We want a walking ant robot kit for schools and for the dealers who sell craft and science kits. Children from about eight build it with a screwdriver and a small spanner, without soldering or hot glue, and should see how the legs are worked. It walks straight ahead like a real insect, three feet carrying it at a time, with no steering and no programming. It should be brightly coloured without anyone painting it. We expect to sell 1,500 kits a year.

The finished ant, feelers included, has to fit a school storage box 280 mm long, 160 mm wide and 200 mm high inside, and weigh under 350 g with its cells. It runs indoors on dry desks and hard floors. I'd like 15 mm of clearance under the body, so it gets over a pencil. Let it run on 6 V from cells that any shop sells, at about 2.4 W while walking. It should cover a metre in under 15 seconds on fresh cells and still walk when they are down to 1.1 V each. Somebody will hold a leg while it runs, so that must break nothing, and the current must cut itself off, as it must on a short. The switch has to be in reach while the ant stands. Changing cells mustn't mean taking the legs off, but the cells themselves should sit behind a screw.

We're a small workshop with a laser cutter, filament and resin printers, a little router, a bench lathe and a soldering bench. Outside we can call on moulders, sheet metal and turning shops, a rubber supplier, and the usual wholesalers for motors, electrical parts and fasteners.

# The design

**What the ant has to carry and survive**

At 350 g the ant weighs 3.4 N. With three feet down, two on one side and one on the other, the single middle foot takes about 1.7 N and each end foot about 0.85 N. The harder case is a held leg, when the motor stalls against the linkage. I check the joints at that load.

**Design decisions**

1. **One motor and two cranks, half a turn apart.** Six servos would need a controller and a program, which the brief rules out. A motor for each side needs neither, but nothing would keep the sides in step, and the three-foot gait would drift apart. One double-ended shaft keeps them opposed.

2. **Each crank works three legs through flat links.** A separate crank for each leg, 89 mm apart, would need five gears of 44.5 mm a side. Instead, the middle leg hangs on the crank pin and slides on a fixed guide screw 36 mm above the axle. Two 85 mm couplers run from the same pin to the tops of the end legs, which pivot 89 mm ahead and behind. All the links move outside the body, in plain sight.

3. **A 12.5 mm throw sets the step.** The middle leg leans by asin(12.5/36) = 20° each way, and its foot lifts by 25 mm. That foot travels about 60 mm and the end feet about 30 mm. A step falls between the two, near 44 mm, so a turn gives about 88 mm. The unequal strokes make the feet slip. I accept that for a linkage of bars and screws.

4. **A 1:120 gear motor on 6 V.** Lifting 3.4 N by 6 mm twice a turn takes 2 × 3.4 × 0.006 / 2π = 0.0065 N m. Half the weight slipping 30 mm at a friction of 0.8, twice a turn, adds 0.013 N m. With joint friction I allow 0.02 to 0.025 N m on average and 0.035 at the peak, to be tested.
   - The motor gives about 0.09 N m per ampere above its 0.15 A idle current. Walking takes about 0.4 A, or 2.4 W.
   - Stall is 6 V / (2.7 + 1.5 ohm) = 1.4 A and 0.11 N m.
   - A 1:48 motor gives about 0.04 N m per ampere and would walk at 0.7 to 0.8 A, too near the stall current for a fuse to tell them apart.

5. **Four AAA cells, low and behind the axle.** AA cells weigh about 11.5 g more each and would bring the estimated 312 g to 358 g. The covered AAA box lies behind the crank axis and the motor's can ahead of it. Together they put the balance point (63 × 41.5 − 30.5 × 25) / 312 = 6 mm behind the axis. A screw holds the box's cover.

6. **A body 90 mm wide inside, and a crank that reaches in.** The motor's shaft is only 36.8 mm over its ends, while the battery box measures 49 × 63 mm. So each crank has a 10 mm hub, 41.8 mm long, that runs through the side plate to the shaft.
   - The plate's 10.4 mm hole is the main bearing. At stall the pin force is 0.11 / 0.0125 = 9 N with the link square to the crank.
   - Acting at the front coupler, 18 mm out from the plate's middle, that puts 14 N on the plate and 5 N on the motor's shaft. The plate sees 14 / (10 × 3) = 0.5 MPa.
   - The hollow hub bends at 160 N mm / 85 mm³ = 1.9 MPa.

7. **3 mm colour-faced MDF for every flat piece.** The colour comes with the board. The main panels and legs weigh about 180 g. In acrylic, at 1.19 against 0.78 g/cm³, they would gain 95 g and break the mass limit. Moulding would need a tool for each of a dozen shapes at 1,500 kits. At stall an end leg bends at 9 N × 38 mm / 119 mm³ = 2.9 MPa across its pivot hole, low against the 23 MPa that EN 622-5 asks of MDF this thick.

8. **Printed PETG for the crank.** It joins a flatted socket, a bearing and an arm, which flat board can't do. At an estimated 16 minutes each, 3,000 cranks take 800 printer hours a year. They print standing on the arm's outer face, so the socket opens upward and no supports are needed.

9. **Layers that clear each other.** The middle leg swings 2.5 mm farther out than the end legs, and well apart from them along the body. The rear coupler and then the front coupler lie outside them. Two 3 mm discs hold each end leg 6.1 mm off the plate, which clears the wall tabs by 1.1 mm. Lock nuts set about 0.1 mm of play between rubbing faces. The joints' screw tips stand 1.3 to 3.2 mm out of their lock nuts, so that full thread passes the nylon, and bare they could scratch a child who holds a leg. A soft PVC cap, pushed over each of the twelve nuts, covers them. Its skirt should stay 0.6 mm short of the link. Only the guide screws' tips are long enough to stop a cap before it touches, so the child must leave that gap at the other joints. No passing link comes within 9 mm of a cap's side. Over the caps the ant is 149 mm wide.

10. **Tabs and rubber rings for the box.** Round-cornered tabs enter slots with 0.25 mm of play. O-rings of 3 mm cord, stretched into 2.5 mm necks, draw the side plates and motor brackets tight without glue. The lid only rests, held in place by the neck and a rear tab.

11. **A resettable fuse and a keyed plug.** The fuse holds 0.5 A and trips at 1 A. It sits inside the battery box, on the plus contact, because after the switch it would leave the leads from the box unguarded. Warm cells make it trip sooner there. We stick it to the box's partition and solder the leads to switch, fuse and motor, and the child joins one plug. A cable tie keeps the leads on the floor, under the turning hub. The switch sits upright in the rear wall, its knob 5 mm proud.

**Making**

- Laser cut: floor, walls, lid and brackets in blues; side plates in yellow; head, legs, couplers and discs in red.
- One plain disc serves as ten spacers and two guide washers. A second, with a 6.6 mm bore, passes over the pivots' clamp nuts.
- Print the cranks, melt in a brass M3 insert and set each pin screw with threadlocker.
- Buy the motor, battery box, switch, plug, fuse, M3 fasteners, two crank screws, soft caps, rings, foam tape, cable tie, eyes and chenille stem.

**Assembly**

1. Bolt the motor between its brackets, set them in the floor and add two rings below.
2. Tape down the battery box and socket, fit the cells, plug in and tie the leads.
3. Stand up both walls and screw in the switch.
4. Clamp three screws to each side plate on the bench, push the plates over the tabs and roll on four rings.
5. Push in the cranks half a turn apart and drive each crank screw down its open bore. The links cover it later.
6. Hang the middle legs, then the rear legs with their couplers, then the front ones. Run each lock nut up and back it off until the joint swings. Then push on the caps, and draw back any that rubs on a link.
7. Lay on the lid, then fit the head with its eyes and feelers.

For new cells, lift the lid and undo the box's cover screw. The legs stay on.

**Check against the brief**

- Storage box: met as drawn, at about 250 × 155 × 185 mm in 280 × 160 × 200 mm, with feelers, feet at their widest and the body rocking. The feelers are bent by hand, so the instructions must show their shape.
- Mass under 350 g: 312 g by estimate, which leaves 38 g for the cut-off described below; to be weighed with it.
- Clearance of 15 mm: met by estimate, about 22 mm at the lowest.
- 6 V and about 2.4 W: voltage met; power to be tested.
- A metre in 15 s: to be tested. At 60 rpm it should take 11 to 12 s.
- Walking at 1.1 V a cell: to be tested. If spent cells add 0.5 ohm, the stall torque is (4.4 V / 4.7 ohm − 0.15 A) × 0.09 = 0.07 N m, against a 0.035 peak.
- Three-foot gait, straight ahead: follows from the opposed cranks; slip and straightness to be tested, on dry desks and on hard floors, where the bare board feet's grip isn't shown yet.
- Held leg: stresses are low at the 9 N case, but forces rise near dead centre, so work out that peak for the leg, pin and crank, then test it. By calculation the fuse cuts off on cells above 1 A × 4.7 ohm / 4 = 1.18 V; its delay is to be tested. **Missed below that**, where the stall current may no longer trip the fuse. A finer fuse would leave no margin over the 0.4 A of walking, so an electronic cut-off must follow the switch. Set at 0.7 A with a delay for starting, it lies between the walking peak of 0.035 / 0.09 + 0.15 = 0.54 A and the 4.4 V / 4.7 ohm = 0.94 A of a stall at 1.1 V a cell.
- Short circuit: to be tested. A short anywhere outside the battery box runs through the fuse, at about 6 V / 1.5 ohm = 4 A on fresh cells and 4.4 V / 2 ohm = 2.2 A on spent ones, against its 1 A trip.
- Tools, visible linkage, colour, switch in reach, cells behind a screw and changed with the legs on: met. One 5.5 mm spanner fits every nut; the screwdriver needs cross tips of sizes 0 and 1. Whether an eight-year-old can build it alone is to be tested.
- 1,500 a year: one printer manages the cranks in its 800 hours. The laser cutter's and soldering bench's time per kit isn't worked out; time a first batch.

Points still open:
- A cap can be pulled off, and the bare screw tip can then scratch. The joints need screws with rounded ends, or caps that a child can't pull off.
- The joints are plain holes in board and will wear. We must ask the buyer how many hours they should last, and run an ant that long.
- The lid falls off if the ant is turned over. If the buyer won't have that, it needs a catch.
- The head's grip depends on each batch's board thickness, so we set its slots to the batch with a gauge. Should they loosen, 18 mm of lap keeps the head on.
- The shaft's two flats also let a child fit both cranks the same way round, so the instructions must show them opposed.

**To be done next**

The model that follows doesn't have the electronic cut-off yet. These hold up its release:
1. Work out the cut-off's circuit, its starting delay and a board for the free floor between the cable tie and the socket. Then short the leads and hold a leg on fresh cells, at 1.1 V and below, measuring the heat of the motor and of the fuse in its box. Also walk the ant from fresh cells down to 1.1 V each, to see that neither the warm fuse nor the cut-off stops it.
2. Turn the linkage through by hand with the caps on, and see that they stay on while the ant walks.
3. Work out the held-leg peak near dead centre, and settle the open points above.

design.py (build123d, millimetres) builds the pieces and their assembly, and ends with product, the parts list, where each made piece names the folder of its shop programs. Its other words: bodies: what moves as one, the first standing still; joins: how the copies of a body hold; joints: a tree, each at 0 in the pose drawn; holds_by: the pair that keeps a setting, or hand, or load; stops: copies that meet at the end of a range; loops: pins that close a linkage; cables: drawn only; order: each copy with the way it comes from, and how far; show: about six seconds of the product at work; along: threaded on before the wire is fixed; in_place: wound, tied or threaded where it sits; yearly: how many are made in a year; spec: the ratings, loads, sizes and flows of such a product; drives: what moves each axis; balances: it walks, flies, swims or balances. Part 1 of 2:

FILE: design.py
"""Walking ant kit: a laser-cut box on six legs, which one gear motor works through two cranks.

Body frame: origin on the crank axis, x forward, y to the left, z up.
Every board piece lies in its own XY plane, from z = 0 to BOARD.
"""
import math

from build123d import *


# ---- Board and its joints
BOARD = 3
TAB_PLAY, LID_PLAY = 0.25, 0.4  # a slot over its tab; the lid has more, so that it tilts out from under the head
CROSS_GRIP, CROSS_LEAD = 0.1, 0.5  # the head's cross slots are this much under the board, and have a lead-in
TAB_WIDE, TAB_NARROW, TAB_CORNER = 16, 11, 1  # the round corners lead a tab into its slot and its ring
TAB_OUT, WALL_TAB_OUT = 5.5, 5  # past the panel that the tab goes through; the end legs swing over the walls' tabs
RING_CORD, RING_SEAT, RING_NOTCH = 3, 2.5, 1.5  # the seat squeezes the ring by a sixth, so that it draws the panel tight
RING_OVAL = (8.2, 3.7, 3.1)  # centre line of a stretched ring: half length, half height, radius of its ends
SCREW = 3
RUN_HOLE = 3.3
END_PLAY = 0.1  # between two faces that rub; each joint's lock nut sets it

# ---- Linkage
CRANK_THROW = 12.5
CRANK_POSE = 19  # the right crank, above straight ahead
PIVOT_X = 89
GUIDE_Z = 36
LEG_WIDTH, LEG_ARM, LEG_TOP, LEG_FOOT = 15.5, 38, 10, 48
MIDDLE_TOP, MIDDLE_FOOT = 69, 51.5  # from the crank pin
SLOT_FROM, SLOT_TO, SLOT_WIDTH = 16.5, 63, 3.5
FOOT_RADIUS = 8
COUPLER_SPAN, COUPLER_WIDTH, COUPLER_END, COUPLER_RADIUS = 85, 17, 12.5, 8.6
SPACER_D = 15
NUT_SPACER_BORE = 6.6  # passes over a clamp nut

# ---- Box
INNER_Y = 45  # the side plates' inner faces
FLOOR_Z, LID_Z, KEEL_Z = -11, 27, -21  # top of the floor, underside of the lid, foot of the side plates
FRONT_X, REAR_X = 72.5, -68.5  # middles of the walls
FLOOR_FRONT, DECK_REAR = 77.5, -75.5
FLOOR_TABS_X = (45, -48.5)
WALL_TAB_Z = 3
NECK_TOP, NECK_WAIST, NECK_ROOT = (11, 54.5), (18, 36), (32, LID_Z)
LID_NOTCH = (11, 3.5)  # passes the head of a guide screw
PLATE_CHEST = [(68, KEEL_Z), (78, -18.5), (88, -11.5), (95, -1), (98, 11), (96.5, 22)]
PLATE_SHOULDER = [PLATE_CHEST[-1], (89.5, 28.7), (79, 34.7), (66, 37.7), (49, 35.7), (33, 27.5)]
PLATE_HUMP = [PLATE_SHOULDER[-1], (27, 39), (11, 45.2), (-3, 40), (-10.5, 27)]
PLATE_TAIL = [PLATE_HUMP[-1], (-28, 32.7), (-50, 38.2), (-72, 40.8), (-86, 38), (-95, 29.5), (-98.5, 16), (-96.5, 3), (-88, -11.5), (-74, KEEL_Z)]

# ---- Head, measured from the foot of its neck in the middle of the front wall
HEAD_Z = 36
HEAD_LAP = 9  # where the two cross slots meet
HEAD_NAPE = [(-13, 0), (-8.5, 8.5), (-7.5, 19)]
HEAD_SKULL = [(-14.5, 23), (-20, 26.5), (-23.7, 36), (-19.5, 45.5), (-6, 50.2), (7.5, 46.8), (15.5, 40), (19.5, 32)]
HEAD_SNOUT = [HEAD_SKULL[-1], (24, 29.2), (26, 23.5), (23.5, 17.8), (17, 15.4), (8.5, 15)]
HEAD_THROAT = [HEAD_SNOUT[-1], (6.8, 7.5), (8, 0)]
EYE_AT, EYE_D, EYE_BACK, EYE_DOME, EYE_WALL = (3, 34), 17, 0.8, 3.2, 0.3
PUPIL_D, PUPIL_THICK = 10, 0.4
BROW_AT, BROW_HOLE = (13, 38.5), 2.5
PILE_D, PILE_SQUEEZE, TUFT_PITCH = 6.6, 0.4, 2.5
# The two halves of the chenille stem as bent by hand, from the hole in the brow: forward, left, up
FEELER_RIGHT = [(1.2, -4.8, 0.8), (6.5, -11, 8), (11.5, -17.5, 13), (19.5, -20, 21), (26, -22.5, 36), (31, -25.5, 45), (38, -29, 47.5), (37, -31, 43), (29.5, -25, 40)]
FEELER_LEFT = [(1.2, 4.8, 0.8), (10, 7, 6.5), (17, 10.5, 13.5), (23, 16, 22.5), (28, 21, 31.5), (33, 23, 37), (39, 23.5, 39), (37, 20.5, 35.5), (30.5, 19, 32.5)]

# ---- Fasteners: ISO 7045 heads, ISO 4032 and ISO 10511 nuts
HEAD_D, HEAD_H, SCREW_POINT = 5.6, 2.4, 0.35
NUT_AF, NUT_H, LOCK_NUT_H, LOCK_COLLAR_D, NYLON_D, NYLON_SUNK = 5.5, 2.4, 4, 5.2, 3.8, 0.3
# Each joint's screw stands 1.3 to 3.2 out of its lock nut, so that full thread passes the nylon ring even with boards of 3.15 and a screw 0.4 short
PIVOT_SCREW, GUIDE_SCREW, PIN_SCREW, FRONT_SCREW, REAR_SCREW = 18, 25, 20, 18, 14
CAP_D, CAP_WALL, CAP_DEPTH, CAP_LIFT = 7.6, 1, 7, 0.5  # a soft cap covers each of these tips; the lift keeps its skirt off the link
MOTOR_SCREW, SWITCH_SCREW = 30, 6
TAPPER_D, TAPPER_LENGTH, TAPPER_HEAD_D, TAPPER_HEAD_H, TAPPER_PILOT, TAPPER_HOLE = 2.2, 9.5, 4.2, 1.8, 1.7, 2.4
SUNK_HEAD_D, TAPPER_PITCH, TAPPER_POINT = 3.8, 0.8, (0.4, 1.75)  # the crank screw's ISO 7050 head

# ---- Layers of one side: the inner face of each, from the centre plane
OUTER_Y = INNER_Y + BOARD
LEG_Y = OUTER_Y + 2 * BOARD + END_PLAY
MIDDLE_Y = OUTER_Y + 2 * BOARD + NUT_H + 2 * END_PLAY
LAYER = BOARD + END_PLAY
REAR_LINK_Y = MIDDLE_Y + LAYER
FRONT_LINK_Y = REAR_LINK_Y + LAYER

# ---- TT gear motor, 70 x 22 x 19, with its double-flat shaft
GEARBOX_NOSE, GEARBOX_TAIL, GEARBOX_HIGH, GEARBOX_WIDE, GEARBOX_CORNER = -11, 26, 22, 19, 5
CRADLE_END, CRADLE_WIDE = 37, 17.5
CAN_END, CAP_END, BEARING_END, CAN_D, CAN_FLATS, BEARING_D = 47, 51.5, 53.5, 20, 15, 10
MOUNT_X, MOUNT_SPAN, MOUNT_HOLE = 20.5, 17.5, 3.1
PIP_X, PIP_D, PIP_H = 11, 4, 2
SHAFT_D, SHAFT_FLATS, SHAFT_SPAN, FLAT_LENGTH, SHAFT_PILOT = 5.4, 3.6, 36.8, 8.4, 8
TAG_X, TAG_Z, TAG_SIZE = 49, 5.5, (0.4, 3, 2)
STRAP_FROM, STRAP_WIDE, STRAP_THICK = 28.5, 8, 0.6
HOOK_X, HOOK_SIZE = 32, (3, CRADLE_WIDE + 3, 4)
LUG, LUG_THICK, LUG_HOLE = 5, 2.6, 2.8

# ---- Motor brackets
BRACKET_FROM, BRACKET_TO, BRACKET_TOP, BRACKET_CORNER, BRACKET_HOLE = -11, 28, 15, 4, 11.5
BRACKET_Y = GEARBOX_WIDE / 2
NUT_RELIEF = 7  # square in the floor under the lower motor screw's head and nut

# ---- Crank, printed in one with the extension that reaches the motor's shaft
HUB_D, HUB_WEB, HUB_BORE = 10, 2.5, 6
HUB_HOLE, SOCKET_PLAY, LEAD_IN = HUB_D + 0.4, 0.2, 0.4
ARM_HEEL_D, ARM_TIP_D, ARM_THICK, ROOT_RADIUS = 12, 10, 4.5, 0.8
INSERT_D, INSERT_LENGTH = SCREW + 1, 4  # brass heat-set insert for the crank pin
ARM_Y = MIDDLE_Y - END_PLAY - ARM_THICK
SOCKET_DEPTH = FLAT_LENGTH - 0.2
HUB_LENGTH = ARM_Y - SHAFT_SPAN / 2 + SOCKET_DEPTH

# ---- Covered box for four AAA cells, across the floor behind the shaft
BOX_AT, BOX_WIDE, BOX_LONG, BOX_HIGH, BOX_WALL, BOX_CORNER = (-41.5, -8), 49, 63, 14, 1.5, 2
CELL_D, CELL_LONG, CELL_NIPPLE, CELL_PITCH, CELLS = 10.3, 44.3, (3.7, 1.2), 11.3, 4  # IEC LR03
CELL_X, CELL_Z = [(k - (CELLS - 1) / 2) * CELL_PITCH for k in range(CELLS)], BOX_WALL + CELL_D / 2
BAY_FROM, BAY_TO, PARTITION = BOX_WALL - BOX_LONG / 2, 21, 1
CONTACT_SIZE, CONTACT_THICK, CONTACT_TAG, CONTACT_PIP = 8, 0.4, (2, 3.5), 0.8
SPRING_D, SPRING_WIRE, SPRING_FREE = 5.5, 0.5, 9
SPRING_FITTED = BAY_TO - BAY_FROM - CELL_LONG - CONTACT_PIP
CONTACT_SEATS = [Pos(x, BAY_TO, CELL_Z) for x in (CELL_X[0], CELL_X[-1])]
BRIDGE_SEATS = [Location((x + CELL_PITCH / 2, (BAY_FROM, BAY_TO)[k % 2], CELL_Z), (180, 0)[k % 2]) for k, x in enumerate(CELL_X[:-1])]
BOSS_AT, BOSS_D = (0, 27.8), 5
TONGUE_WIDE, TONGUE_THICK, TONGUE_Z, BOX_PLAY = 3, 1, 12, 0.2
EXIT_X, EXIT_SIZE = 11, (4, 2.5)
TAPE_SIZE, TAPE_SPAN = (25, 18, 1), 32
LEAD_D, LEAD_Y, LEAD_BEND = 1.3, 29, 4.5  # 26 AWG
LEAD_ROOM = LEAD_D + 0.1
RED_SLACK, BLACK_SLACK = (-24, 30, 4), (-21, 33, -6)  # where the leads fall toward the floor
TIE_SPAN, TIE_WIDE, TIE_THICK, TIE_HEAD = 7, 2.5, 1, (4.5, 4.5, 3.5)
BOX_Z = FLOOR_Z + TAPE_SIZE[2]
EXIT_Z = CELL_Z + CONTACT_THICK + LEAD_D / 2

# ---- Panel slide switch, upright in the rear wall beside the battery box: it is worked while the ant stands, so the lid stays on
SWITCH_Y, SWITCH_Z = 34, (FLOOR_Z + LID_Z) / 2
SWITCH_SIZE, SWITCH_PLATE, SWITCH_HOLES, SWITCH_COLLAR = (22, 13, 8), (35, 1), 28.5, (4.4, 2.5)
SWITCH_PIN, SWITCH_PINS, SWITCH_TRAVEL = (0.6, 2.5, 4), 8, 5
KNOB, KNOB_OUT, KNOB_ROOM, SLIDER_HIGH = 6, 8, 1, 2

# ---- Keyed two-pole connector between the box's leads and the motor's, which spares the builder any soldering
JACK_X, JACK_SIZE, JACK_DEPTH, POLE_PITCH = 42.5, (11, 7.5, 6.5), 6, 2.5
PLUG_SIZE, PLUG_KEY, PLUG_GRIP = (10, 5.6, 4), (1.5, 0.6), 0.04
JACK_Z = BOX_Z + JACK_SIZE[2] / 2

# ---- Resettable fuse, sleeved, in the battery box's end room: a short anywhere outside the box runs through it
FUSE_SIZE = (10, 8, 3.2)
FUSE_AT = (-9.5, BAY_TO + PARTITION + FUSE_SIZE[2] / 2, EXIT_Z)  # in the box's frame, flat against the partition, between the plus tag and the boss

RIGHT, LEFT = SIDES = (-1, 1)
FRONT, REAR = ENDS = (1, -1)
BOTTOM = (Align.CENTER, Align.CENTER, Align.MIN)
TOP = (Align.CENTER, Align.CENTER, Align.MAX)


# ======== Sketches that several board pieces share

def ring_tab(width, out=TAB_OUT):
    """A tab that points along +y from the edge at the origin, necked for a rubber ring just past the next panel."""
    with BuildSketch(mode=Mode.PRIVATE) as tab:
        Rectangle(width, BOARD + out, align=(Align.CENTER, Align.MIN))
        fillet(tab.vertices().group_by(Axis.Y)[-1], TAB_CORNER)
        with Locations(*[(s * width / 2, BOARD + RING_SEAT / 2) for s in SIDES]):
            Rectangle(2 * RING_NOTCH, RING_SEAT, mode=Mode.SUBTRACT)
    return tab.sketch


def strip(start, end, width, radius):
    """A bar along x from start to end, each end closed by an arc."""
    rise = radius - math.sqrt(radius**2 - width**2 / 4)
    with BuildSketch(mode=Mode.PRIVATE) as bar:
        with BuildLine():
            nose = ThreePointArc((end - rise, -width / 2), (end, 0), (end - rise, width / 2))
            tail = ThreePointArc((start + rise, width / 2), (start, 0), (start + rise, -width / 2))
            Line(nose @ 1, tail @ 0)
            Line(tail @ 1, nose @ 0)
        make_face()
    return bar.sketch


def wall_panel():
    """The panel of a cross wall, with a tab for each side plate and one for the floor."""
    with BuildSketch(mode=Mode.PRIVATE) as panel:
        with Locations((0, FLOOR_Z)):
            Rectangle(2 * INNER_Y, LID_Z - FLOOR_Z, align=(Align.CENTER, Align.MIN))
        with Locations(*[Location((s * INNER_Y, WALL_TAB_Z), -s * 90) for s in SIDES]):
            add(ring_tab(TAB_NARROW, WALL_TAB_OUT))
        with Locations(Location((0, FLOOR_Z), 180)):
            add(ring_tab(TAB_WIDE))
    return panel.sketch


def cross_slot(depth):
    """Half of the joint between head and neck: its mouth lies at the origin, and it runs along +y."""
    half = (BOARD - CROSS_GRIP) / 2
    with BuildSketch(mode=Mode.PRIVATE) as slot:
        Polygon((half + CROSS_LEAD, 0), (half, CROSS_LEAD), (half, depth), (-half, depth), (-half, CROSS_LEAD), (-half - CROSS_LEAD, 0), align=None)
    return slot.sketch


def double_flat(diameter, flats):
    with BuildSketch(mode=Mode.PRIVATE) as section:
        Circle(diameter / 2)
        Rectangle(diameter + 1, flats, mode=Mode.INTERSECT)
    return section.sketch


# ======== Laser-cut pieces

def make_side_plate():
    with BuildPart() as plate:
        with BuildSketch():
            with BuildLine():
                for curve in (PLATE_CHEST, PLATE_SHOULDER, PLATE_HUMP, PLATE_TAIL):
                    Spline(*curve)
                Line(PLATE_TAIL[-1], PLATE_CHEST[0])
            make_face()
            with Locations(*[(x, FLOOR_Z - BOARD / 2) for x in FLOOR_TABS_X]):
                Rectangle(TAB_WIDE + TAB_PLAY, BOARD + TAB_PLAY, mode=Mode.SUBTRACT)
            with Locations((FRONT_X, WALL_TAB_Z), (REAR_X, WALL_TAB_Z)):
                Rectangle(BOARD + TAB_PLAY, TAB_NARROW + TAB_PLAY, mode=Mode.SUBTRACT)
            with Locations((PIVOT_X, 0), (-PIVOT_X, 0), (0, GUIDE_Z)):
                Circle(RUN_HOLE / 2, mode=Mode.SUBTRACT)
            Circle(HUB_HOLE / 2, mode=Mode.SUBTRACT)  # the crank's bearing
        extrude(amount=BOARD)
    return plate.part


def make_floor():
    with BuildPart() as floor:
        with BuildSketch():
            with Locations((DECK_REAR, 0)):
                Rectangle(FLOOR_FRONT - DECK_REAR, 2 * INNER_Y, align=(Align.MIN, Align.CENTER))
            with Locations(*[Location((x, s * INNER_Y), 90 - s * 90) for x in FLOOR_TABS_X for s in SIDES]):
                add(ring_tab(TAB_WIDE))
            with Locations((FRONT_X, 0), (REAR_X, 0)):
                Rectangle(BOARD + TAB_PLAY, TAB_WIDE + TAB_PLAY, mode=Mode.SUBTRACT)
            for s in SIDES:  # seats of the motor brackets
                with Locations((0, s * (BRACKET_Y + BOARD / 2))):
                    Rectangle(TAB_WIDE + TAB_PLAY, BOARD + TAB_PLAY, mode=Mode.SUBTRACT)
                    with Locations((MOUNT_X, 0)):
                        Rectangle(TAB_NARROW + TAB_PLAY, BOARD + TAB_PLAY, mode=Mode.SUBTRACT)
                        with Locations((0, s * BOARD)):
                            Rectangle(NUT_RELIEF, NUT_RELIEF, mode=Mode.SUBTRACT)
            with Locations(*[(0, LEAD_Y + s * TIE_SPAN / 2) for s in SIDES]):  # for the cable tie
                Circle(RUN_HOLE / 2, mode=Mode.SUBTRACT)
        extrude(amount=BOARD)
    return floor.part


def make_front_wall():
    with BuildPart() as wall:
        with BuildSketch():
            add(wall_panel())
            with BuildLine():
                left, right = [ThreePointArc(*[(s * y, z) for y, z in (NECK_ROOT, NECK_WAIST, NECK_TOP)]) for s in SIDES]
                Line(left @ 0, right @ 0)
                Line(left @ 1, right @ 1)
            make_face()
            with Locations(Location((0, NECK_TOP[1]), 180)):
                add(cross_slot(NECK_TOP[1] - HEAD_Z - HEAD_LAP), mode=Mode.SUBTRACT)
        extrude(amount=BOARD)
    return wall.part


def make_rear_wall():
    with BuildPart() as wall:
        with BuildSketch():
            add(wall_panel())
            with Locations((0, LID_Z)):
                add(ring_tab(TAB_WIDE))
            with Locations((SWITCH_Y, SWITCH_Z)):  # for the slide switch's knob and its two M3 screws
                RectangleRounded(KNOB + KNOB_ROOM, KNOB + SWITCH_TRAVEL + KNOB_ROOM, KNOB_ROOM, mode=Mode.SUBTRACT)
                with GridLocations(0, SWITCH_HOLES, 1, 2):
                    Circle(RUN_HOLE / 2, mode=Mode.SUBTRACT)
        extrude(amount=BOARD)
    return wall.part


def make_lid():
    front = FRONT_X + BOARD / 2
    with BuildPart() as lid:
        with BuildSketch():
            with Locations((DECK_REAR, 0)):
                Rectangle(front - DECK_REAR, 2 * INNER_Y - LID_PLAY, align=(Align.MIN, Align.CENTER))
            with Locations((front, 0)):
                Rectangle(2 * (BOARD + LID_PLAY), 2 * (NECK_ROOT[0] + LID_PLAY), mode=Mode.SUBTRACT)
            with Locations((REAR_X, 0)):
                Rectangle(BOARD + LID_PLAY, TAB_WIDE + LID_PLAY, mode=Mode.SUBTRACT)
            with Locations(*[(0, s * INNER_Y) for s in SIDES]):
                Rectangle(LID_NOTCH[0], 2 * LID_NOTCH[1], mode=Mode.SUBTRACT)
        extrude(amount=BOARD)
    return lid.part


def make_head():
    with BuildPart() as head:
        with BuildSketch():
            with BuildLine():
                ThreePointArc(*HEAD_NAPE)
                Line(HEAD_NAPE[-1], HEAD_SKULL[0])
                Spline(*HEAD_SKULL)
                Spline(*HEAD_SNOUT)
                ThreePointArc(*HEAD_THROAT)
                Line(HEAD_THROAT[-1], HEAD_NAPE[0])
            make_face()
            add(cross_slot(HEAD_LAP), mode=Mode.SUBTRACT)
            with Locations(BROW_AT):
                Circle(BROW_HOLE / 2, mode=Mode.SUBTRACT)
        extrude(amount=BOARD)
    return head.part


def make_end_leg():
    """The pivot is the origin; the top joint lies along +x."""
    with BuildPart() as leg:
        with BuildSketch():
            add(strip(-LEG_FOOT, LEG_ARM + LEG_TOP, LEG_WIDTH, FOOT_RADIUS))
            with Locations((0, 0), (LEG_ARM, 0)):
                Circle(RUN_HOLE / 2, mode=Mode.SUBTRACT)
        extrude(amount=BOARD)
    return leg.part


def make_middle_leg():
    """The crank pin is the origin; the guide slot lies along +x."""
    with BuildPart() as leg:
        with BuildSketch():
            add(strip(-MIDDLE_FOOT, MIDDLE_TOP, LEG_WIDTH, FOOT_RADIUS))
            Circle(RUN_HOLE / 2, mode=Mode.SUBTRACT)
            with Locations(((SLOT_FROM + SLOT_TO) / 2, 0)):
                SlotOverall(SLOT_TO - SLOT_FROM, SLOT_WIDTH, mode=Mode.SUBTRACT)
        extrude(amount=BOARD)
    return leg.part


def make_coupler():
    with BuildPart() as coupler:
        with BuildSketch():
            add(strip(-COUPLER_END, COUPLER_SPAN + COUPLER_END, COUPLER_WIDTH, COUPLER_RADIUS))
            with Locations((0, 0), (COUPLER_SPAN, 0)):
                Circle(RUN_HOLE / 2, mode=Mode.SUBTRACT)
        extrude(amount=BOARD)
    return coupler.part


def make_spacer(bore=RUN_HOLE):
    """The disc that spaces the legs; it also serves as the guide washer."""
    with BuildPart() as spacer:
        with BuildSketch():
            Circle(SPACER_D / 2)
            Circle(bore / 2, mode=Mode.SUBTRACT)
        extrude(amount=BOARD)
    return spacer.part


def make_nut_spacer():
    """The inner disc on a leg's pivot: the nut that fixes the pivot screw to the side plate lies in it."""
    return make_spacer(NUT_SPACER_BORE)


def make_motor_bracket():
    """A cheek beside the gearbox, with a ringed tab and a plain one in the floor"""
    with BuildPart() as bracket:
        with BuildSketch() as cheek:
            with Locations((BRACKET_FROM, FLOOR_Z)):
                Rectangle(BRACKET_TO - BRACKET_FROM, BRACKET_TOP - FLOOR_Z, align=Align.MIN)
            fillet(cheek.vertices().group_by(Axis.Y)[-1], BRACKET_CORNER)
            with Locations(Location((0, FLOOR_Z), 180)):
                add(ring_tab(TAB_WIDE))
            with Locations((MOUNT_X, FLOOR_Z)):
                Rectangle(TAB_NARROW, BOARD, align=(Align.CENTER, Align.MAX))
            fillet(cheek.vertices(Select.LAST).group_by(Axis.Y)[0], TAB_CORNER)
            Circle(BRACKET_HOLE / 2, mode=Mode.SUBTRACT)
            with Locations((PIP_X, 0)):
                Circle((PIP_D + TAB_PLAY) / 2, mode=Mode.SUBTRACT)
            with Locations(*[(MOUNT_X, s * MOUNT_SPAN / 2) for s in SIDES]):
                Circle(RUN_HOLE / 2, mode=Mode.SUBTRACT)
        extrude(amount=BOARD)
    return bracket.part


# ======== Printed piece

def make_crank():
    """The arm stands on z = 0 and points along +x, the hub hangs below. It is printed on the arm's outer face, without supports."""
    lean = math.acos((ARM_HEEL_D - ARM_TIP_D) / 2 / CRANK_THROW)
    root = Vector(math.cos(lean), math.sin(lean)) * ARM_HEEL_D / 2
    tip = Vector(math.cos(lean), math.sin(lean)) * ARM_TIP_D / 2 + (CRANK_THROW, 0)
    seat = SOCKET_DEPTH + HUB_WEB - HUB_LENGTH - SUNK_HEAD_D / 2  # apex of the screw's cone
    with BuildPart() as crank:
        with BuildSketch():
            with BuildLine():
                heel = ThreePointArc(root, (-ARM_HEEL_D / 2, 0), (root.X, -root.Y))
                toe = ThreePointArc((tip.X, -tip.Y), (CRANK_THROW + ARM_TIP_D / 2, 0), tip)
                Line(heel @ 1, toe @ 0)
                Line(toe @ 1, heel @ 0)
            make_face()
        extrude(amount=ARM_THICK)
        Cylinder(HUB_D / 2, HUB_LENGTH, align=TOP)
        fillet(crank.faces().filter_by(Plane.XY).sort_by(Axis.Z)[1].inner_wires()[0].edges(), ROOT_RADIUS)
        with BuildSketch(Plane.XY.offset(-HUB_LENGTH)):  # socket for the TT motor's shaft, 5.4 with 3.6 flats
            add(double_flat(SHAFT_D + SOCKET_PLAY, SHAFT_FLATS + SOCKET_PLAY))
        extrude(amount=SOCKET_DEPTH, mode=Mode.SUBTRACT)
        with BuildSketch(Plane.XZ):  # the crank screw and its driver go down this bore; the 90 degree seat leads the screw in
            Polygon((0, seat), (HUB_BORE / 2, seat + HUB_BORE / 2), (HUB_BORE / 2, ARM_THICK), (0, ARM_THICK), align=None)
        revolve(axis=Axis.Z, mode=Mode.SUBTRACT)
        for end in (0, -1):
            chamfer(crank.edges().group_by(Axis.Z)[end], LEAD_IN)
        Hole(TAPPER_HOLE / 2)
        with Locations((CRANK_THROW, 0)):
            Hole(INSERT_D / 2)
        chamfer(crank.edges(Select.LAST).filter_by(GeomType.CIRCLE).sort_by(Axis.Z)[0], LEAD_IN)
    return crank.part


# ======== Bought: the gear motor, in the body's frame

def can_section(x, diameter, flats):
    """The flatted round of the motor's can, across the body at x."""
    return Plane((x, 0, 0), x_dir=(0, 0, 1), z_dir=(1, 0, 0)) * double_flat(diameter, flats)


def make_gearbox():
    with BuildPart() as box:
        with BuildSketch(Plane.XZ) as side:
            with Locations((GEARBOX_NOSE, 0)):
                Rectangle(GEARBOX_TAIL - GEARBOX_NOSE, GEARBOX_HIGH, align=(Align.MIN, Align.CENTER))
            fillet(side.vertices().group_by(Axis.X)[0], GEARBOX_CORNER)
            Circle((SHAFT_D + SOCKET_PLAY) / 2, mode=Mode.SUBTRACT)
            with Locations(*[(MOUNT_X, s * MOUNT_SPAN / 2) for s in SIDES]):
                Circle(MOUNT_HOLE / 2, mode=Mode.SUBTRACT)
        extrude(amount=GEARBOX_WIDE / 2, both=True)
        with BuildSketch(Plane.XZ):  # nose lug
            with Locations((GEARBOX_NOSE - LUG / 2, 0)):
                Rectangle(LUG, LUG)
                Circle(LUG_HOLE / 2, mode=Mode.SUBTRACT)
        extrude(amount=LUG_THICK / 2, both=True)
        with BuildSketch(Plane.XZ.offset(GEARBOX_WIDE / 2)):
            with Locations((PIP_X, 0)):
                Circle(PIP_D / 2)
        extrude(amount=PIP_H)
        extrude(can_section(GEARBOX_TAIL, GEARBOX_HIGH - 0.2, CRADLE_WIDE), CRADLE_END - GEARBOX_TAIL, (1, 0, 0))
        with Locations((HOOK_X, 0, 0)):  # hooks for the strap
            Box(*HOOK_SIZE)
        extrude(can_section(GEARBOX_TAIL, CAN_D, CAN_FLATS), CRADLE_END - GEARBOX_TAIL, (1, 0, 0), mode=Mode.SUBTRACT)
    return box.part


def make_motor_can():
    with BuildPart() as can:
        extrude(can_section(GEARBOX_TAIL, CAN_D, CAN_FLATS), CAN_END - GEARBOX_TAIL, (1, 0, 0))
    return can.part


def make_motor_cap():
    with BuildPart() as cap:
        extrude(can_section(CAN_END, CAN_D, CAN_FLATS), CAP_END - CAN_END, (1, 0, 0))
        with BuildSketch(Plane.YZ.offset(CAP_END)):
            Circle(BEARING_D / 2)
        extrude(amount=BEARING_END - CAP_END)
    return cap.part


def make_motor_tag():
    """A solder tag of the brush cap; it stands on the cap's flat, along +y."""
    with BuildPart() as tag:
        Box(*TAG_SIZE, align=(Align.CENTER, Align.MIN, Align.CENTER))
    return tag.part


def make_motor_strap():
    with BuildPart() as strap:
        with BuildSketch():
            with Locations((STRAP_FROM, 0)):
                Rectangle(BEARING_END + STRAP_THICK - STRAP_FROM, CRADLE_WIDE + 2 * STRAP_THICK, align=(Align.MIN, Align.CENTER))
                Rectangle(BEARING_END - STRAP_FROM, CRADLE_WIDE, align=(Align.MIN, Align.CENTER), mode=Mode.SUBTRACT)
        extrude(amount=STRAP_WIDE / 2, both=True)
        with Locations((HOOK_X, 0, 0)):
            Box(*HOOK_SIZE, mode=Mode.SUBTRACT)
    return strap.part


def make_motor_shaft():
    """Along z, flatted at both ends, with a pilot hole for a crank screw in each."""
    with BuildPart() as shaft:
        with BuildSketch():
            add(double_flat(SHAFT_D, SHAFT_FLATS))
        extrude(amount=SHAFT_SPAN / 2, both=True)
        Cylinder(SHAFT_D / 2, SHAFT_SPAN - 2 * FLAT_LENGTH)
        with Locations(Plane.XY.offset(SHAFT_SPAN / 2), Plane.YX.offset(SHAFT_SPAN / 2)):
            Hole(TAPPER_PILOT / 2, SHAFT_PILOT)
    return shaft.part


# ======== Bought: the battery box, from the middle of its underside

def make_battery_box():
    with BuildPart() as box:
        with BuildSketch():
            RectangleRounded(BOX_WIDE, BOX_LONG, BOX_CORNER)
        extrude(amount=BOX_HIGH)
        with Locations((0, 0, BOX_WALL)):
            Box(BOX_WIDE - 2 * BOX_WALL, BOX_LONG - 2 * BOX_WALL, BOX_HIGH, align=BOTTOM, mode=Mode.SUBTRACT)
        with Locations((0, BAY_TO + PARTITION / 2)):
            Box(BOX_WIDE - BOX_WALL, PARTITION, BOX_HIGH - 2, align=BOTTOM)
        for places, plate in ((CONTACT_SEATS, make_cell_contact()), (BRIDGE_SEATS, make_cell_bridge())):  # each plate lies flush in a seat of its own
            with Locations(*places):
                add(plate, mode=Mode.SUBTRACT)
        with Locations(BOSS_AT):
            Cylinder(BOSS_D / 2, BOX_HIGH, align=BOTTOM)
        with Locations((*BOSS_AT, BOX_HIGH)):
            Hole(TAPPER_PILOT / 2, TAPPER_LENGTH)
        with Locations((EXIT_X, (BOX_LONG - BOX_WALL) / 2, EXIT_Z)):  # the leads leave here
            Box(EXIT_SIZE[0], BOX_WALL, EXIT_SIZE[1], mode=Mode.SUBTRACT)
        with Locations((0, BAY_FROM, TONGUE_Z)):  # takes the cover's tongue
            Box(TONGUE_WIDE + BOX_PLAY, 2 * BOX_WALL, TONGUE_THICK + BOX_PLAY, mode=Mode.SUBTRACT)
    return box.part


def make_battery_cover():
    with BuildPart() as cover:
        with BuildSketch(Plane.XY.offset(BOX_HIGH)):
            RectangleRounded(BOX_WIDE, BOX_LONG, BOX_CORNER)
            with Locations(BOSS_AT):
                Circle(TAPPER_HOLE / 2, mode=Mode.SUBTRACT)
        extrude(amount=BOX_WALL)
        with Locations((0, BAY_FROM + BOX_PLAY / 2, TONGUE_Z)):  # a tongue hooks into the end wall
            Box(TONGUE_WIDE, TONGUE_THICK, BOX_HIGH - TONGUE_Z, align=(Align.CENTER, Align.MIN, Align.MIN))
            Box(TONGUE_WIDE, 2 * TONGUE_THICK, TONGUE_THICK)
    return cover.part


def make_cell_contact():
    """A plate in the partition, with a solder tag through it; its pip seats a spring or meets a cell's plus end."""
    with BuildPart() as contact:
        Box(CONTACT_SIZE, CONTACT_THICK, CONTACT_SIZE, align=(Align.CENTER, Align.MIN, Align.CENTER))
        Box(*CONTACT_TAG, CONTACT_THICK, align=(Align.CENTER, Align.MIN, Align.MIN))
        with BuildSketch(Plane.XZ):
            Circle(SPRING_D / 2 - SPRING_WIRE)
        extrude(amount=CONTACT_PIP)
    return contact.part


def make_cell_bridge():
    with BuildPart() as bridge:
        Box(CELL_PITCH + CONTACT_SIZE, CONTACT_THICK, CONTACT_SIZE, align=(Align.CENTER, Align.MIN, Align.CENTER))
        with BuildSketch(Plane.XZ):
            with GridLocations(CELL_PITCH, 0, 2, 1):
                Circle(SPRING_D / 2 - SPRING_WIRE)
        extrude(amount=CONTACT_PIP)
    return bridge.part


def make_cell_spring():
    """Squeezed from SPRING_FREE to its fitted length by the cell."""
    with BuildPart() as spring:
        with BuildSketch():
            Circle(SPRING_D / 2)
            Circle(SPRING_D / 2 - SPRING_WIRE, mode=Mode.SUBTRACT)
        extrude(amount=SPRING_FITTED)
    return spring.part


def make_switch():
    """Its face plate lies on z = 0, with an M3 collar in each ear; it slides along x."""
    with BuildPart() as switch:
        with BuildSketch():
            RectangleRounded(SWITCH_PLATE[0], SWITCH_SIZE[1], KNOB / 2)
        extrude(amount=SWITCH_PLATE[1])
        Box(*SWITCH_SIZE, align=BOTTOM)
        with GridLocations(SWITCH_HOLES, 0, 2, 1):
            Cylinder(SWITCH_COLLAR[0] / 2, SWITCH_COLLAR[1], align=BOTTOM)
            Hole(SCREW / 2)
        Box(KNOB + SWITCH_TRAVEL, KNOB + BOX_PLAY, SWITCH_PLATE[1], align=BOTTOM, mode=Mode.SUBTRACT)
        with Locations((0, 0, SWITCH_PLATE[1])):
            Box(KNOB + 2 * (SWITCH_TRAVEL + BOX_PLAY), KNOB + 2 * KNOB_ROOM + BOX_PLAY, SLIDER_HIGH + BOX_PLAY / 2, align=BOTTOM, mode=Mode.SUBTRACT)
        with Locations(*[(s * SWITCH_PINS / 2, 0, SWITCH_SIZE[2]) for s in SIDES]):
            Box(*SWITCH_PIN, align=BOTTOM)
    return switch.part


def make_switch_slider():
    with BuildPart() as slider:
        with Locations((0, 0, SWITCH_PLATE[1])):
            Box(KNOB + SWITCH_TRAVEL, KNOB + 2 * KNOB_ROOM, SLIDER_HIGH, align=BOTTOM)
            Box(KNOB, KNOB, SWITCH_PLATE[1] + KNOB_OUT, align=TOP)
        chamfer(slider.edges().group_by(Axis.Z)[0], LEAD_IN)
    return slider.part


def make_cell():
    with BuildPart() as cell:
        Cylinder(CELL_D / 2, CELL_LONG - CELL_NIPPLE[1], align=BOTTOM)
        chamfer(cell.edges().filter_by(GeomType.CIRCLE), LEAD_IN)
        Cylinder(CELL_NIPPLE[0] / 2, CELL_LONG, align=BOTTOM)
    return cell.part


def make_tape_pad():
    with BuildPart() as pad:
        Box(*TAPE_SIZE, align=BOTTOM)
    return pad.part


def make_fuse():
    with BuildPart() as fuse:
        with BuildSketch(Plane.YZ):
            SlotOverall(*FUSE_SIZE[1:])
        extrude(amount=FUSE_SIZE[0] / 2, both=True)
    return fuse.part


def plug_section(tight=0):
    """A rib on top keeps the plug from going in reversed."""
    with BuildSketch(mode=Mode.PRIVATE) as section:
        Rectangle(PLUG_SIZE[1] - tight, PLUG_SIZE[2] - tight)
        Rectangle(PLUG_KEY[0], PLUG_SIZE[2] / 2 + PLUG_KEY[1], align=(Align.CENTER, Align.MIN))
    return section.sketch


def make_plug():
    """Along x, with the socket's mouth at the origin."""
    with BuildPart() as plug:
        with BuildSketch(Plane.YZ.offset(JACK_DEPTH)):
            add(plug_section())
        extrude(amount=-PLUG_SIZE[0])
        chamfer(plug.edges().group_by(Axis.X)[-1].sort_by(Axis.Z)[0], LEAD_IN)
    return plug.part


def make_socket():
    with BuildPart() as socket:
        Box(*JACK_SIZE, align=(Align.MIN, Align.CENTER, Align.CENTER))
        with BuildSketch(Plane.YZ):
            add(plug_section(PLUG_GRIP))
        extrude(amount=JACK_DEPTH, mode=Mode.SUBTRACT)
    return socket.part


def make_cable_tie():
    """Round the floor and the two leads; the origin lies on the floor's upper face."""
    with BuildPart() as tie:
        with BuildSketch(Plane.YZ):
            with Locations((0, (LEAD_ROOM - BOARD) / 2)):
                RectangleRounded(TIE_SPAN + TIE_THICK, BOARD + LEAD_ROOM + 2 * TIE_THICK, TIE_THICK + 0.5)
                RectangleRounded(TIE_SPAN - TIE_THICK, BOARD + LEAD_ROOM, 0.5, mode=Mode.SUBTRACT)
        extrude(amount=TIE_WIDE / 2, both=True)
        with Locations((0, 0, -BOARD)):
            Box(*TIE_HEAD, align=TOP)
    return tie.part


# ======== Bought: trim and fasteners

def make_ring():
    """A 9 x 3 O-ring as it lies stretched round a tab's neck."""
    long, short, end = RING_OVAL
    flank = ((long - end) ** 2 + short**2 - end**2) / (2 * (short - end))
    turn = math.atan2(flank - short, long - end)
    x, y = long - end + end * math.cos(turn), end * math.sin(turn)
    with BuildPart() as ring:
        with BuildLine() as oval:
            for s in SIDES:
                ThreePointArc((s * x, -s * y), (s * long, 0), (s * x, s * y))
                ThreePointArc((s * x, s * y), (0, s * short), (-s * x, s * y))
        path = oval.wire()
        with BuildSketch(Plane(path @ 0, z_dir=path % 0)):
            Circle(RING_CORD / 2)
        sweep(path=path)
    return ring.part


def make_eye_back():
    with BuildPart() as back:
        Cylinder(EYE_D / 2, EYE_BACK, align=BOTTOM)
    return back.part


def make_eye_dome():
    with BuildPart() as dome:
        Cylinder(EYE_D / 2, EYE_DOME, align=BOTTOM)
        fillet(dome.edges().sort_by(Axis.Z)[-1], EYE_DOME - 0.6)
        offset(amount=-EYE_WALL, openings=dome.faces().sort_by(Axis.Z)[0])
    return dome.part


def make_eye_pupil():
    with BuildPart() as pupil:
        Cylinder(PUPIL_D / 2, PUPIL_THICK, align=BOTTOM)
    return pupil.part


def make_antennae():
    """One chenille stem: its pile is squeezed in the brow, and both tips are folded back."""
    with BuildPart() as stem:
        Cylinder((BROW_HOLE + PILE_SQUEEZE) / 2, BOARD + PILE_D, rotation=(90, 0, 0))
        for points in (FEELER_RIGHT, FEELER_LEFT):
            wire = Edge.make_spline([Vector(p) for p in points])
            tufts = round(wire.length / TUFT_PITCH)
            with Locations(*[Plane(wire @ (k / tufts), z_dir=wire % (k / tufts)) for k in range(tufts + 1)]):
                Sphere(PILE_D / 2)
    return stem.part


def cross_recess(head_d, top, depth):
    with BuildPart(mode=Mode.PRIVATE) as recess:
        for plane in (Plane.XZ, Plane.YZ):
            with BuildSketch(plane):
                Polygon((-0.27 * head_d, top), (-0.08 * head_d, top - depth), (0.08 * head_d, top - depth), (0.27 * head_d, top), align=None)
            extrude(amount=0.06 * head_d, both=True)
    return recess.part


def pan_screw(d, length, head_d, head_h, point):
    with BuildPart() as screw:
        with BuildSketch(Plane.XZ):
            with BuildLine():
                rim = Polyline((0, head_h), (0, -length), (point[0] / 2, -length), (d / 2, point[1] - length), (d / 2, 0), (head_d / 2, 0), (head_d / 2, 0.45 * head_h))
                RadiusArc(rim @ 1, (0.28 * head_d, head_h), -0.45 * head_d)
                Line((0.28 * head_d, head_h), (0, head_h))
            make_face()
        revolve(axis=Axis.Z)
        add(cross_recess(head_d, head_h, 0.7 * head_h), mode=Mode.SUBTRACT)
    return screw.part


def make_screw(length):
    return pan_screw(SCREW, length, HEAD_D, HEAD_H, (SCREW - 2 * SCREW_POINT, SCREW_POINT))


def make_tapping_screw():
    return pan_screw(TAPPER_D, TAPPER_LENGTH, TAPPER_HEAD_D, TAPPER_HEAD_H, TAPPER_POINT)


def make_crank_screw():
    """A countersunk tapping screw; the origin is the top of its head."""
    cone = (SUNK_HEAD_D - TAPPER_D) / 2
    with BuildPart() as screw:
        with BuildSketch(Plane.XZ):
            Polygon((0, 0), (0, -TAPPER_LENGTH), (TAPPER_POINT[0] / 2, -TAPPER_LENGTH), (TAPPER_D / 2, TAPPER_POINT[1] - TAPPER_LENGTH), (TAPPER_D / 2, -cone), (SUNK_HEAD_D / 2, 0), align=None)
        revolve(axis=Axis.Z)
        add(cross_recess(SUNK_HEAD_D, 0, cone), mode=Mode.SUBTRACT)
    return screw.part


def make_insert():
    with BuildPart() as insert:
        Cylinder(INSERT_D / 2, INSERT_LENGTH, align=TOP)
        Hole(SCREW / 2)
    return insert.part


def make_nut():
    with BuildPart() as nut:
        Cylinder(NUT_AF / 2 + 0.5, NUT_H, align=BOTTOM)
        chamfer(nut.edges().filter_by(GeomType.CIRCLE), 0.45)
        with BuildSketch():
            RegularPolygon(NUT_AF / 2, 6, major_radius=False)
        extrude(amount=NUT_H, mode=Mode.INTERSECT)
        Hole(SCREW / 2)
    return nut.part


def make_lock_nut():
    with BuildPart() as nut:
        add(make_nut())
        with Locations((0, 0, NUT_H)):
            Cylinder(LOCK_COLLAR_D / 2, LOCK_NUT_H - NUT_H, align=BOTTOM)
        fillet(nut.edges().sort_by(Axis.Z)[-1], 0.6)
        with Locations((0, 0, LOCK_NUT_H)):  # the nylon ring lies under the rolled rim
            CounterBoreHole(SCREW / 2, NYLON_D / 2, NYLON_SUNK)
    return nut.part


def make_nut_cap():
    """A soft cap as it lies stretched over a lock nut; the origin is the nut's seat."""
    with BuildPart() as cap:
        with Locations((0, 0, CAP_LIFT)):
            Cylinder(CAP_D / 2, CAP_DEPTH + CAP_WALL, align=BOTTOM)
        fillet(cap.edges().sort_by(Axis.Z)[-1], CAP_WALL)
        with BuildSketch():
            RegularPolygon(NUT_AF / 2, 6, major_radius=False)
        extrude(amount=CAP_LIFT + CAP_DEPTH, mode=Mode.SUBTRACT)
    return cap.part


# ======== The linkage as it stands: points (x, z) and angles from +x toward +z

def polar(start, length, angle):
    return start[0] + length * math.cos(math.radians(angle)), start[1] + length * math.sin(math.radians(angle))


def bearing(start, end):
    return math.degrees(math.atan2(end[1] - start[1], end[0] - start[0]))


def leg_angle(side, end):
    """Where the coupler puts the top of an end leg."""
    reach = math.dist(PIVOT[end], PIN[side])
    spread = math.degrees(math.acos((reach**2 + LEG_ARM**2 - COUPLER_SPAN**2) / (2 * reach * LEG_ARM)))
    return bearing(PIVOT[end], PIN[side]) - end * spread


AXLE, GUIDE = (0, 0), (0, GUIDE_Z)
PIVOT = {end: (end * PIVOT_X, 0) for end in ENDS}
CRANK_ANGLE = {RIGHT: CRANK_POSE, LEFT: CRANK_POSE + 180}
PIN = {side: polar(AXLE, CRANK_THROW, CRANK_ANGLE[side]) for side in SIDES}
CORNERS = [(side, end) for side in SIDES for end in ENDS]
LEG_ANGLE = {corner: leg_angle(*corner) for corner in CORNERS}
KNEE = {(side, end): polar(PIVOT[end], LEG_ARM, LEG_ANGLE[side, end]) for side, end in CORNERS}
MIDDLE_ANGLE = {side: bearing(PIN[side], GUIDE) for side in SIDES}
LINK_Y = {FRONT: FRONT_LINK_Y, REAR: REAR_LINK_Y}


def point(spot, y):
    return Vector(spot[0], y, spot[1])


def stance():
    """The ant stands on a tripod: both end feet of the right side and the middle foot of the left."""
    front, rear = [point(polar(PIVOT[end], FOOT_RADIUS - LEG_FOOT, LEG_ANGLE[RIGHT, end]), -LEG_Y - BOARD) for end in ENDS]
    middle = point(polar(PIN[LEFT], FOOT_RADIUS - MIDDLE_FOOT, MIDDLE_ANGLE[LEFT]), MIDDLE_Y)
    up = (middle - front).cross(rear - front).normalized()
    height = FOOT_RADIUS * math.hypot(up.X, up.Z) - front.dot(up)
    return Plane(-up * height, x_dir=Vector(0, 1, 0).cross(up), z_dir=up).location.inverse()


STANCE = stance()
BATTERY = STANCE * Pos(*BOX_AT, BOX_Z)
PANEL = Plane((REAR_X + BOARD / 2, SWITCH_Y, SWITCH_Z), x_dir=(0, 0, 1), z_dir=(1, 0, 0)).location  # the switch's seat, inside the rear wall


def along(spot, side, y, angle=0):
    """Place of a board piece that stands along the body, its inner face y from the centre plane."""
    return STANCE * Plane.XZ.offset(-side * (y + BOARD / 2) - BOARD / 2).location * Location(spot, angle)


def across(x):
    return STANCE * Plane.YZ.offset(x - BOARD / 2).location


def outward(spot, side, y, angle=0):
    """Place of a piece whose z points away from the centre plane."""
    return STANCE * Plane(point(spot, side * y), x_dir=point(polar(AXLE, 1, angle), 0), z_dir=(0, side, 0)).location


def inward(spot, side, y, angle=0):
    """Place of a screw whose head faces the centre plane."""
    return outward(spot, side, y, angle) * Rot(180, 0, 0)


def on_head(spot):
    return FRONT_X + spot[0], HEAD_Z + spot[1]

# Spacers: on which screw, which side, which layer
PIVOT_SPACERS = [(PIVOT[end], side, OUTER_Y + BOARD) for side, end in CORNERS]
GUIDE_SPACERS = [(GUIDE, side, OUTER_Y + NUT_H + k * BOARD) for side in SIDES for k in (0, 1)]
KNEE_SPACERS = [(KNEE[side, FRONT], side, FRONT_LINK_Y - LAYER) for side in SIDES]
PUPIL_DROP = (EYE_D - PUPIL_D) / 2 - 2 * EYE_WALL
# The cells lie head to tail; each place is the foot of a spring, and points toward the cell's plus end
CELL_BAYS = [BATTERY * Pos(x, (BAY_FROM, BAY_TO)[k % 2], CELL_Z) * Rot((-90, 90)[k % 2], 0, 0) for k, x in enumerate(CELL_X)]

if __name__ == "__main__":
    side_plate, end_leg, middle_leg, coupler, spacer = make_side_plate(), make_end_leg(), make_middle_leg(), make_coupler(), make_spacer()
    bracket, crank, ring, nut, lock_nut, nut_spacer = make_motor_bracket(), make_crank(), make_ring(), make_nut(), make_lock_nut(), make_nut_spacer()
    eye_back, eye_dome, eye_pupil, cell, contact = make_eye_back(), make_eye_dome(), make_eye_pupil(), make_cell(), make_cell_contact()
    tag, spring, bridge, pad, insert, crank_screw = make_motor_tag(), make_cell_spring(), make_cell_bridge(), make_tape_pad(), make_insert(), make_crank_screw()
    nut_cap = make_nut_cap()
    screw = {length: make_screw(length) for length in {PIVOT_SCREW, GUIDE_SCREW, PIN_SCREW, FRONT_SCREW, REAR_SCREW, MOTOR_SCREW, SWITCH_SCREW}}
    mounts = [(MOUNT_X, s * MOUNT_SPAN / 2) for s in SIDES]
    assembly = Compound(children=[
        STANCE * Pos(0, 0, FLOOR_Z - BOARD) * make_floor(),  # Floor-1
        *[along(AXLE, s, INNER_Y) * side_plate for s in SIDES],  # Side plate
        across(FRONT_X) * make_front_wall(),  # Front wall-1
        across(REAR_X) * make_rear_wall(),  # Rear wall-1
        STANCE * Pos(0, 0, LID_Z) * make_lid(),  # Lid-1
        *[outward((x, FLOOR_Z - BOARD / 2), s, OUTER_Y + RING_SEAT / 2) * ring for s in SIDES for x in FLOOR_TABS_X],  # Tab ring
        *[STANCE * Pos(0, s * (BRACKET_Y + BOARD / 2), FLOOR_Z - BOARD - RING_SEAT / 2) * ring for s in SIDES],  # Tab ring
        along(on_head((0, 0)), LEFT, -BOARD / 2) * make_head(),  # Head-1
        *[outward(on_head(EYE_AT), s, BOARD / 2) * eye_back for s in SIDES],  # Eye back
        *[outward(on_head(EYE_AT), s, BOARD / 2 + EYE_BACK) * eye_dome for s in SIDES],  # Eye dome
        *[outward(polar(on_head(EYE_AT), PUPIL_DROP, -90), s, BOARD / 2 + EYE_BACK) * eye_pupil for s in SIDES],  # Eye pupil
        STANCE * Pos(point(on_head(BROW_AT), 0)) * make_antennae(),  # Antennae-1
        *[along(PIVOT[e], s, LEG_Y, LEG_ANGLE[s, e]) * end_leg for s, e in CORNERS],  # End leg
        *[along(PIN[s], s, MIDDLE_Y, MIDDLE_ANGLE[s]) * middle_leg for s in SIDES],  # Middle leg
        *[along(PIN[s], s, LINK_Y[e], bearing(PIN[s], KNEE[s, e])) * coupler for s, e in CORNERS],  # Coupler
        *[along(*place) * spacer for place in PIVOT_SPACERS + GUIDE_SPACERS + KNEE_SPACERS],  # Spacer
        *[along(PIVOT[e], s, OUTER_Y) * nut_spacer for s, e in CORNERS],  # Nut spacer
        *[along(GUIDE, s, MIDDLE_Y + LAYER) * spacer for s in SIDES],  # Guide washer
        *[outward(AXLE, s, ARM_Y, CRANK_ANGLE[s]) * crank for s in SIDES],  # Crank
        *[inward(PIN[s], s, ARM_Y) * insert for s in SIDES],  # Pin insert
        *[outward(AXLE, s, SHAFT_SPAN / 2 + HUB_WEB) * crank_screw for s in SIDES],  # Crank screw
        *[inward(PIVOT[e], s, INNER_Y) * screw[PIVOT_SCREW] for s, e in CORNERS],  # Pivot screw
        *[inward(GUIDE, s, INNER_Y) * screw[GUIDE_SCREW] for s in SIDES],  # Guide screw
        *[inward(PIN[s], s, ARM_Y) * screw[PIN_SCREW] for s in SIDES],  # Crank pin screw
        *[inward(KNEE[s, FRONT], s, LEG_Y) * screw[FRONT_SCREW] for s in SIDES],  # Front knee screw
        *[inward(KNEE[s, REAR], s, LEG_Y) * screw[REAR_SCREW] for s in SIDES],  # Rear knee screw
        *[outward(KNEE[s, e], s, LEG_Y + BOARD) * nut for s, e in CORNERS],  # Clamp nut
        *[outward(GUIDE, s, OUTER_Y) * nut for s in SIDES],  # Clamp nut
        *[outward(PIVOT[e], s, OUTER_Y) * nut for s, e in CORNERS],  # Clamp nut
        *[outward(PIVOT[e], s, LEG_Y + LAYER) * lock_nut for s, e in CORNERS],  # Lock nut
        *[outward(KNEE[s, e], s, LINK_Y[e] + LAYER) * lock_nut for s, e in CORNERS],  # Lock nut
        *[outward(GUIDE, s, MIDDLE_Y + 2 * LAYER) * lock_nut for s in SIDES],  # Lock nut
        *[outward(PIN[s], s, FRONT_LINK_Y + LAYER) * lock_nut for s in SIDES],  # Lock nut
        *[outward(PIVOT[e], s, LEG_Y + LAYER) * nut_cap for s, e in CORNERS],  # Nut cap
        *[outward(KNEE[s, e], s, LINK_Y[e] + LAYER) * nut_cap for s, e in CORNERS],  # Nut cap
        *[outward(GUIDE, s, MIDDLE_Y + 2 * LAYER) * nut_cap for s in SIDES],  # Nut cap
        *[outward(PIN[s], s, FRONT_LINK_Y + LAYER) * nut_cap for s in SIDES],  # Nut cap
        *[along(AXLE, s, BRACKET_Y) * bracket for s in SIDES],  # Motor bracket
        STANCE * make_gearbox(),  # Gearbox-1
        STANCE * make_motor_can(),  # Motor can-1
        STANCE * make_motor_cap(),  # Motor cap-1
        STANCE * make_motor_strap(),  # Motor strap-1
        *[STANCE * Pos(TAG_X, CAN_FLATS / 2, s * TAG_Z) * tag for s in SIDES],  # Motor terminal
        outward(AXLE, RIGHT, 0, CRANK_POSE) * make_motor_shaft(),  # Motor shaft-1
        *[outward(spot, RIGHT, BRACKET_Y + BOARD) * screw[MOTOR_SCREW] for spot in mounts],  # Motor screw
        *[outward(spot, LEFT, BRACKET_Y + BOARD) * lock_nut for spot in mounts],  # Motor nut
        *[BATTERY * Pos(0, s * TAPE_SPAN / 2, -TAPE_SIZE[2]) * pad for s in SIDES],  # Tape pad
        STANCE * Pos(JACK_X + JACK_SIZE[0] / 2, LEAD_Y, FLOOR_Z) * pad,  # Tape pad-3
        BATTERY * Pos(*FUSE_AT) * Rot(90, 0, 0) * make_fuse(),  # Fuse-1
        STANCE * Pos(JACK_X, LEAD_Y, JACK_Z) * make_socket(),  # Socket-1
        STANCE * Pos(JACK_X, LEAD_Y, JACK_Z) * make_plug(),  # Plug-1
        BATTERY * make_battery_box(),  # Battery box-1
        BATTERY * make_battery_cover(),  # Battery cover-1
        BATTERY * Pos(*BOSS_AT, BOX_HIGH + BOX_WALL) * make_tapping_screw(),  # Cover screw-1
        *[BATTERY * seat * contact for seat in CONTACT_SEATS],  # Cell contact
        *[BATTERY * seat * bridge for seat in BRIDGE_SEATS],  # Cell bridge
        *[bay * spring for bay in CELL_BAYS],  # Cell spring
        *[bay * Pos(0, 0, SPRING_FITTED) * cell for bay in CELL_BAYS],  # Cell
        STANCE * PANEL * make_switch(),  # Switch-1
        STANCE * PANEL * Pos(-SWITCH_TRAVEL / 2, 0) * make_switch_slider(),  # Switch slider-1
        *[STANCE * PANEL * Pos(s * SWITCH_HOLES / 2, 0, -BOARD) * Rot(180, 0, 0) * screw[SWITCH_SCREW] for s in SIDES],  # Switch screw
        STANCE * Pos(0, LEAD_Y, FLOOR_Z) * make_cable_tie(),  # Cable tie-1
    ])


# ======== The product

def at(*place):
    """A point of the body's frame, as the ant stands."""
    return list((STANCE * Pos(*place)).position)


def way(*direction):
    return list(Vector(at(*direction)) - STANCE.position)


def copies(name, *numbers):
    return [f"{name}-{n}" for n in numbers]


def put(names, direction, travel):
    return {"put": names, "from": way(*direction), "travel": travel}


UP, DOWN = (0, 0, 1), (0, 0, -1)
SIDE_NAME, END_NAME = {RIGHT: "right", LEFT: "left"}, {FRONT: "front", REAR: "rear"}
SIDE_NO = {RIGHT: 1, LEFT: 2}
CORNER_NO = {corner: k + 1 for k, corner in enumerate(CORNERS)}
LEG = {(s, e): f"{SIDE_NAME[s]} {END_NAME[e]} leg" for s, e in CORNERS}
LINK = {(s, e): f"{SIDE_NAME[s]} {END_NAME[e]} coupler" for s, e in CORNERS}
MIDDLE = {s: f"{SIDE_NAME[s]} middle leg" for s in SIDES}
KNEE_SCREW = {(s, e): f"{END_NAME[e].title()} knee screw-{SIDE_NO[s]}" for s, e in CORNERS}
MOTOR_PARTS = ["Gearbox-1", "Motor can-1", "Motor cap-1", "Motor strap-1", "Motor terminal-1", "Motor terminal-2", "Motor shaft-1"]
BOX_PARTS = ["Battery box-1", *copies("Cell contact", 1, 2), *copies("Cell bridge", *range(1, CELLS)), *copies("Cell spring", *range(1, CELLS + 1))]
KNEE_SPACER = {s: f"Spacer-{len(PIVOT_SPACERS + GUIDE_SPACERS) + n}" for s, n in SIDE_NO.items()}


def plate_steps(side):
    """A side plate gets its three studs on the bench, where a driver reaches their heads, and goes over the tabs as one rigid piece."""
    n, out, inside, name = SIDE_NO[side], (0, side, 0), (0, -side, 0), f"{SIDE_NAME[side]} plate"
    ends = [CORNER_NO[side, end] for end in ENDS]
    return [
        {"group": name, "steps": [
            {"put": [f"Side plate-{n}"]}, put([f"Guide screw-{n}", *copies("Pivot screw", *ends)], inside, 28),
            put(copies("Clamp nut", 4 + n, *[6 + k for k in ends]), out, 25)]},
        put([f"@{name}"], out, 15), put(copies("Tab ring", 2 * n - 1, 2 * n), out, 10)]


def crank_steps(side):
    """The side plate's hole leads the hub onto the shaft's flats, opposite the other crank; the crank screw is driven down the open bore before any link is hung."""
    n, out, inside, name = SIDE_NO[side], (0, side, 0), (0, -side, 0), f"{SIDE_NAME[side]} crank"
    return [
        # The maker melts in the insert and sets the pin with threadlocker; its head is tightened on the brass, so no plastic lies in the clamp
        {"group": name, "steps": [{"put": [f"Crank-{n}"]}, put([f"Pin insert-{n}"], inside, 50), put([f"Crank pin screw-{n}"], inside, 65)]},
        put([f"@{name}"], out, 50), put([f"Crank screw-{n}"], out, 50)]


def leg_steps(side, end):
    """An end leg is joined to its coupler on the bench, where a driver reaches the knee screw's head."""
    k, out, inside, name = CORNER_NO[side, end], (0, side, 0), (0, -side, 0), LEG[side, end]
    spacer = [put([KNEE_SPACER[side]], out, 15)] if end == FRONT else []
    return [
        put([f"Nut spacer-{k}"], out, 18), put([f"Spacer-{k}"], out, 18),
        {"group": f"{name} stud", "steps": [{"put": [f"End leg-{k}"]}, put([KNEE_SCREW[side, end]], inside, 20), put([f"Clamp nut-{k}"], out, 18)]},
        {"group": name, "steps": [{"put": [f"@{name} stud"]}, *spacer, put([f"Coupler-{k}"], out, 15), put([f"Lock nut-{4 + k}"], out, 10)]},
        put([f"@{name}"], out, 25), put([f"Lock nut-{k}"], out, 10)]


def link_steps(side):
    n, out = SIDE_NO[side], (0, side, 0)
    return [
        *[put([f"Spacer-{len(PIVOT_SPACERS) + k}"], out, 22) for k in (2 * n - 1, 2 * n)],
        put([f"Middle leg-{n}"], out, 20), put([f"Guide washer-{n}"], out, 15), put([f"Lock nut-{8 + n}"], out, 10),
        *leg_steps(side, REAR), *leg_steps(side, FRONT), put([f"Lock nut-{10 + n}"], out, 10),
        put(copies("Nut cap", *[CORNER_NO[side, end] + k for k in (0, 4) for end in ENDS], 8 + n, 10 + n), out, 12)]


def lead(finish, *places):
    """A lead through points of the body's frame; it runs forward at each, unless a direction follows the point."""
    return {"d": LEAD_D, "finish": finish, "through": [["frame", at(*place[:3]), way(*(place[3:] or (1, 0, 0)))] for place in places]}


def out_of_box(end):
    """From the tag of the front or rear cell's contact, along the box's end room and out through its wall."""
    (x, y), z = BOX_AT, BOX_Z + EXIT_Z
    tag_y, exit_x = y + FUSE_AT[1], x + EXIT_X + end * LEAD_ROOM / 2
    return [(x + end * CELL_X[-1], tag_y, z, -end, 0, 0), (exit_x + end * LEAD_BEND, tag_y, z, -end, 0, 0), (exit_x, tag_y + LEAD_BEND, z, 0, 1, 0), (exit_x, y + BOX_LONG / 2 + LEAD_D, z, 0, 1, 0)]


def switch_pin(side):
    return tuple((PANEL * Pos(side * SWITCH_PINS / 2, 0, SWITCH_SIZE[2] + SWITCH_PIN[2])).position)


def through_tie(side):
    """On the floor, under the crank's hub."""
    return [(end * TIE_WIDE, LEAD_Y + side * LEAD_ROOM / 2, FLOOR_Z + LEAD_ROOM / 2) for end in (REAR, FRONT)]


def fuse_end(end):
    return BOX_AT[0] + FUSE_AT[0] + end * FUSE_SIZE[0] / 2, BOX_AT[1] + FUSE_AT[1], BOX_Z + FUSE_AT[2]


def plug_pole(side):
    return JACK_X + JACK_DEPTH - PLUG_SIZE[0], LEAD_Y + side * POLE_PITCH / 2, JACK_Z
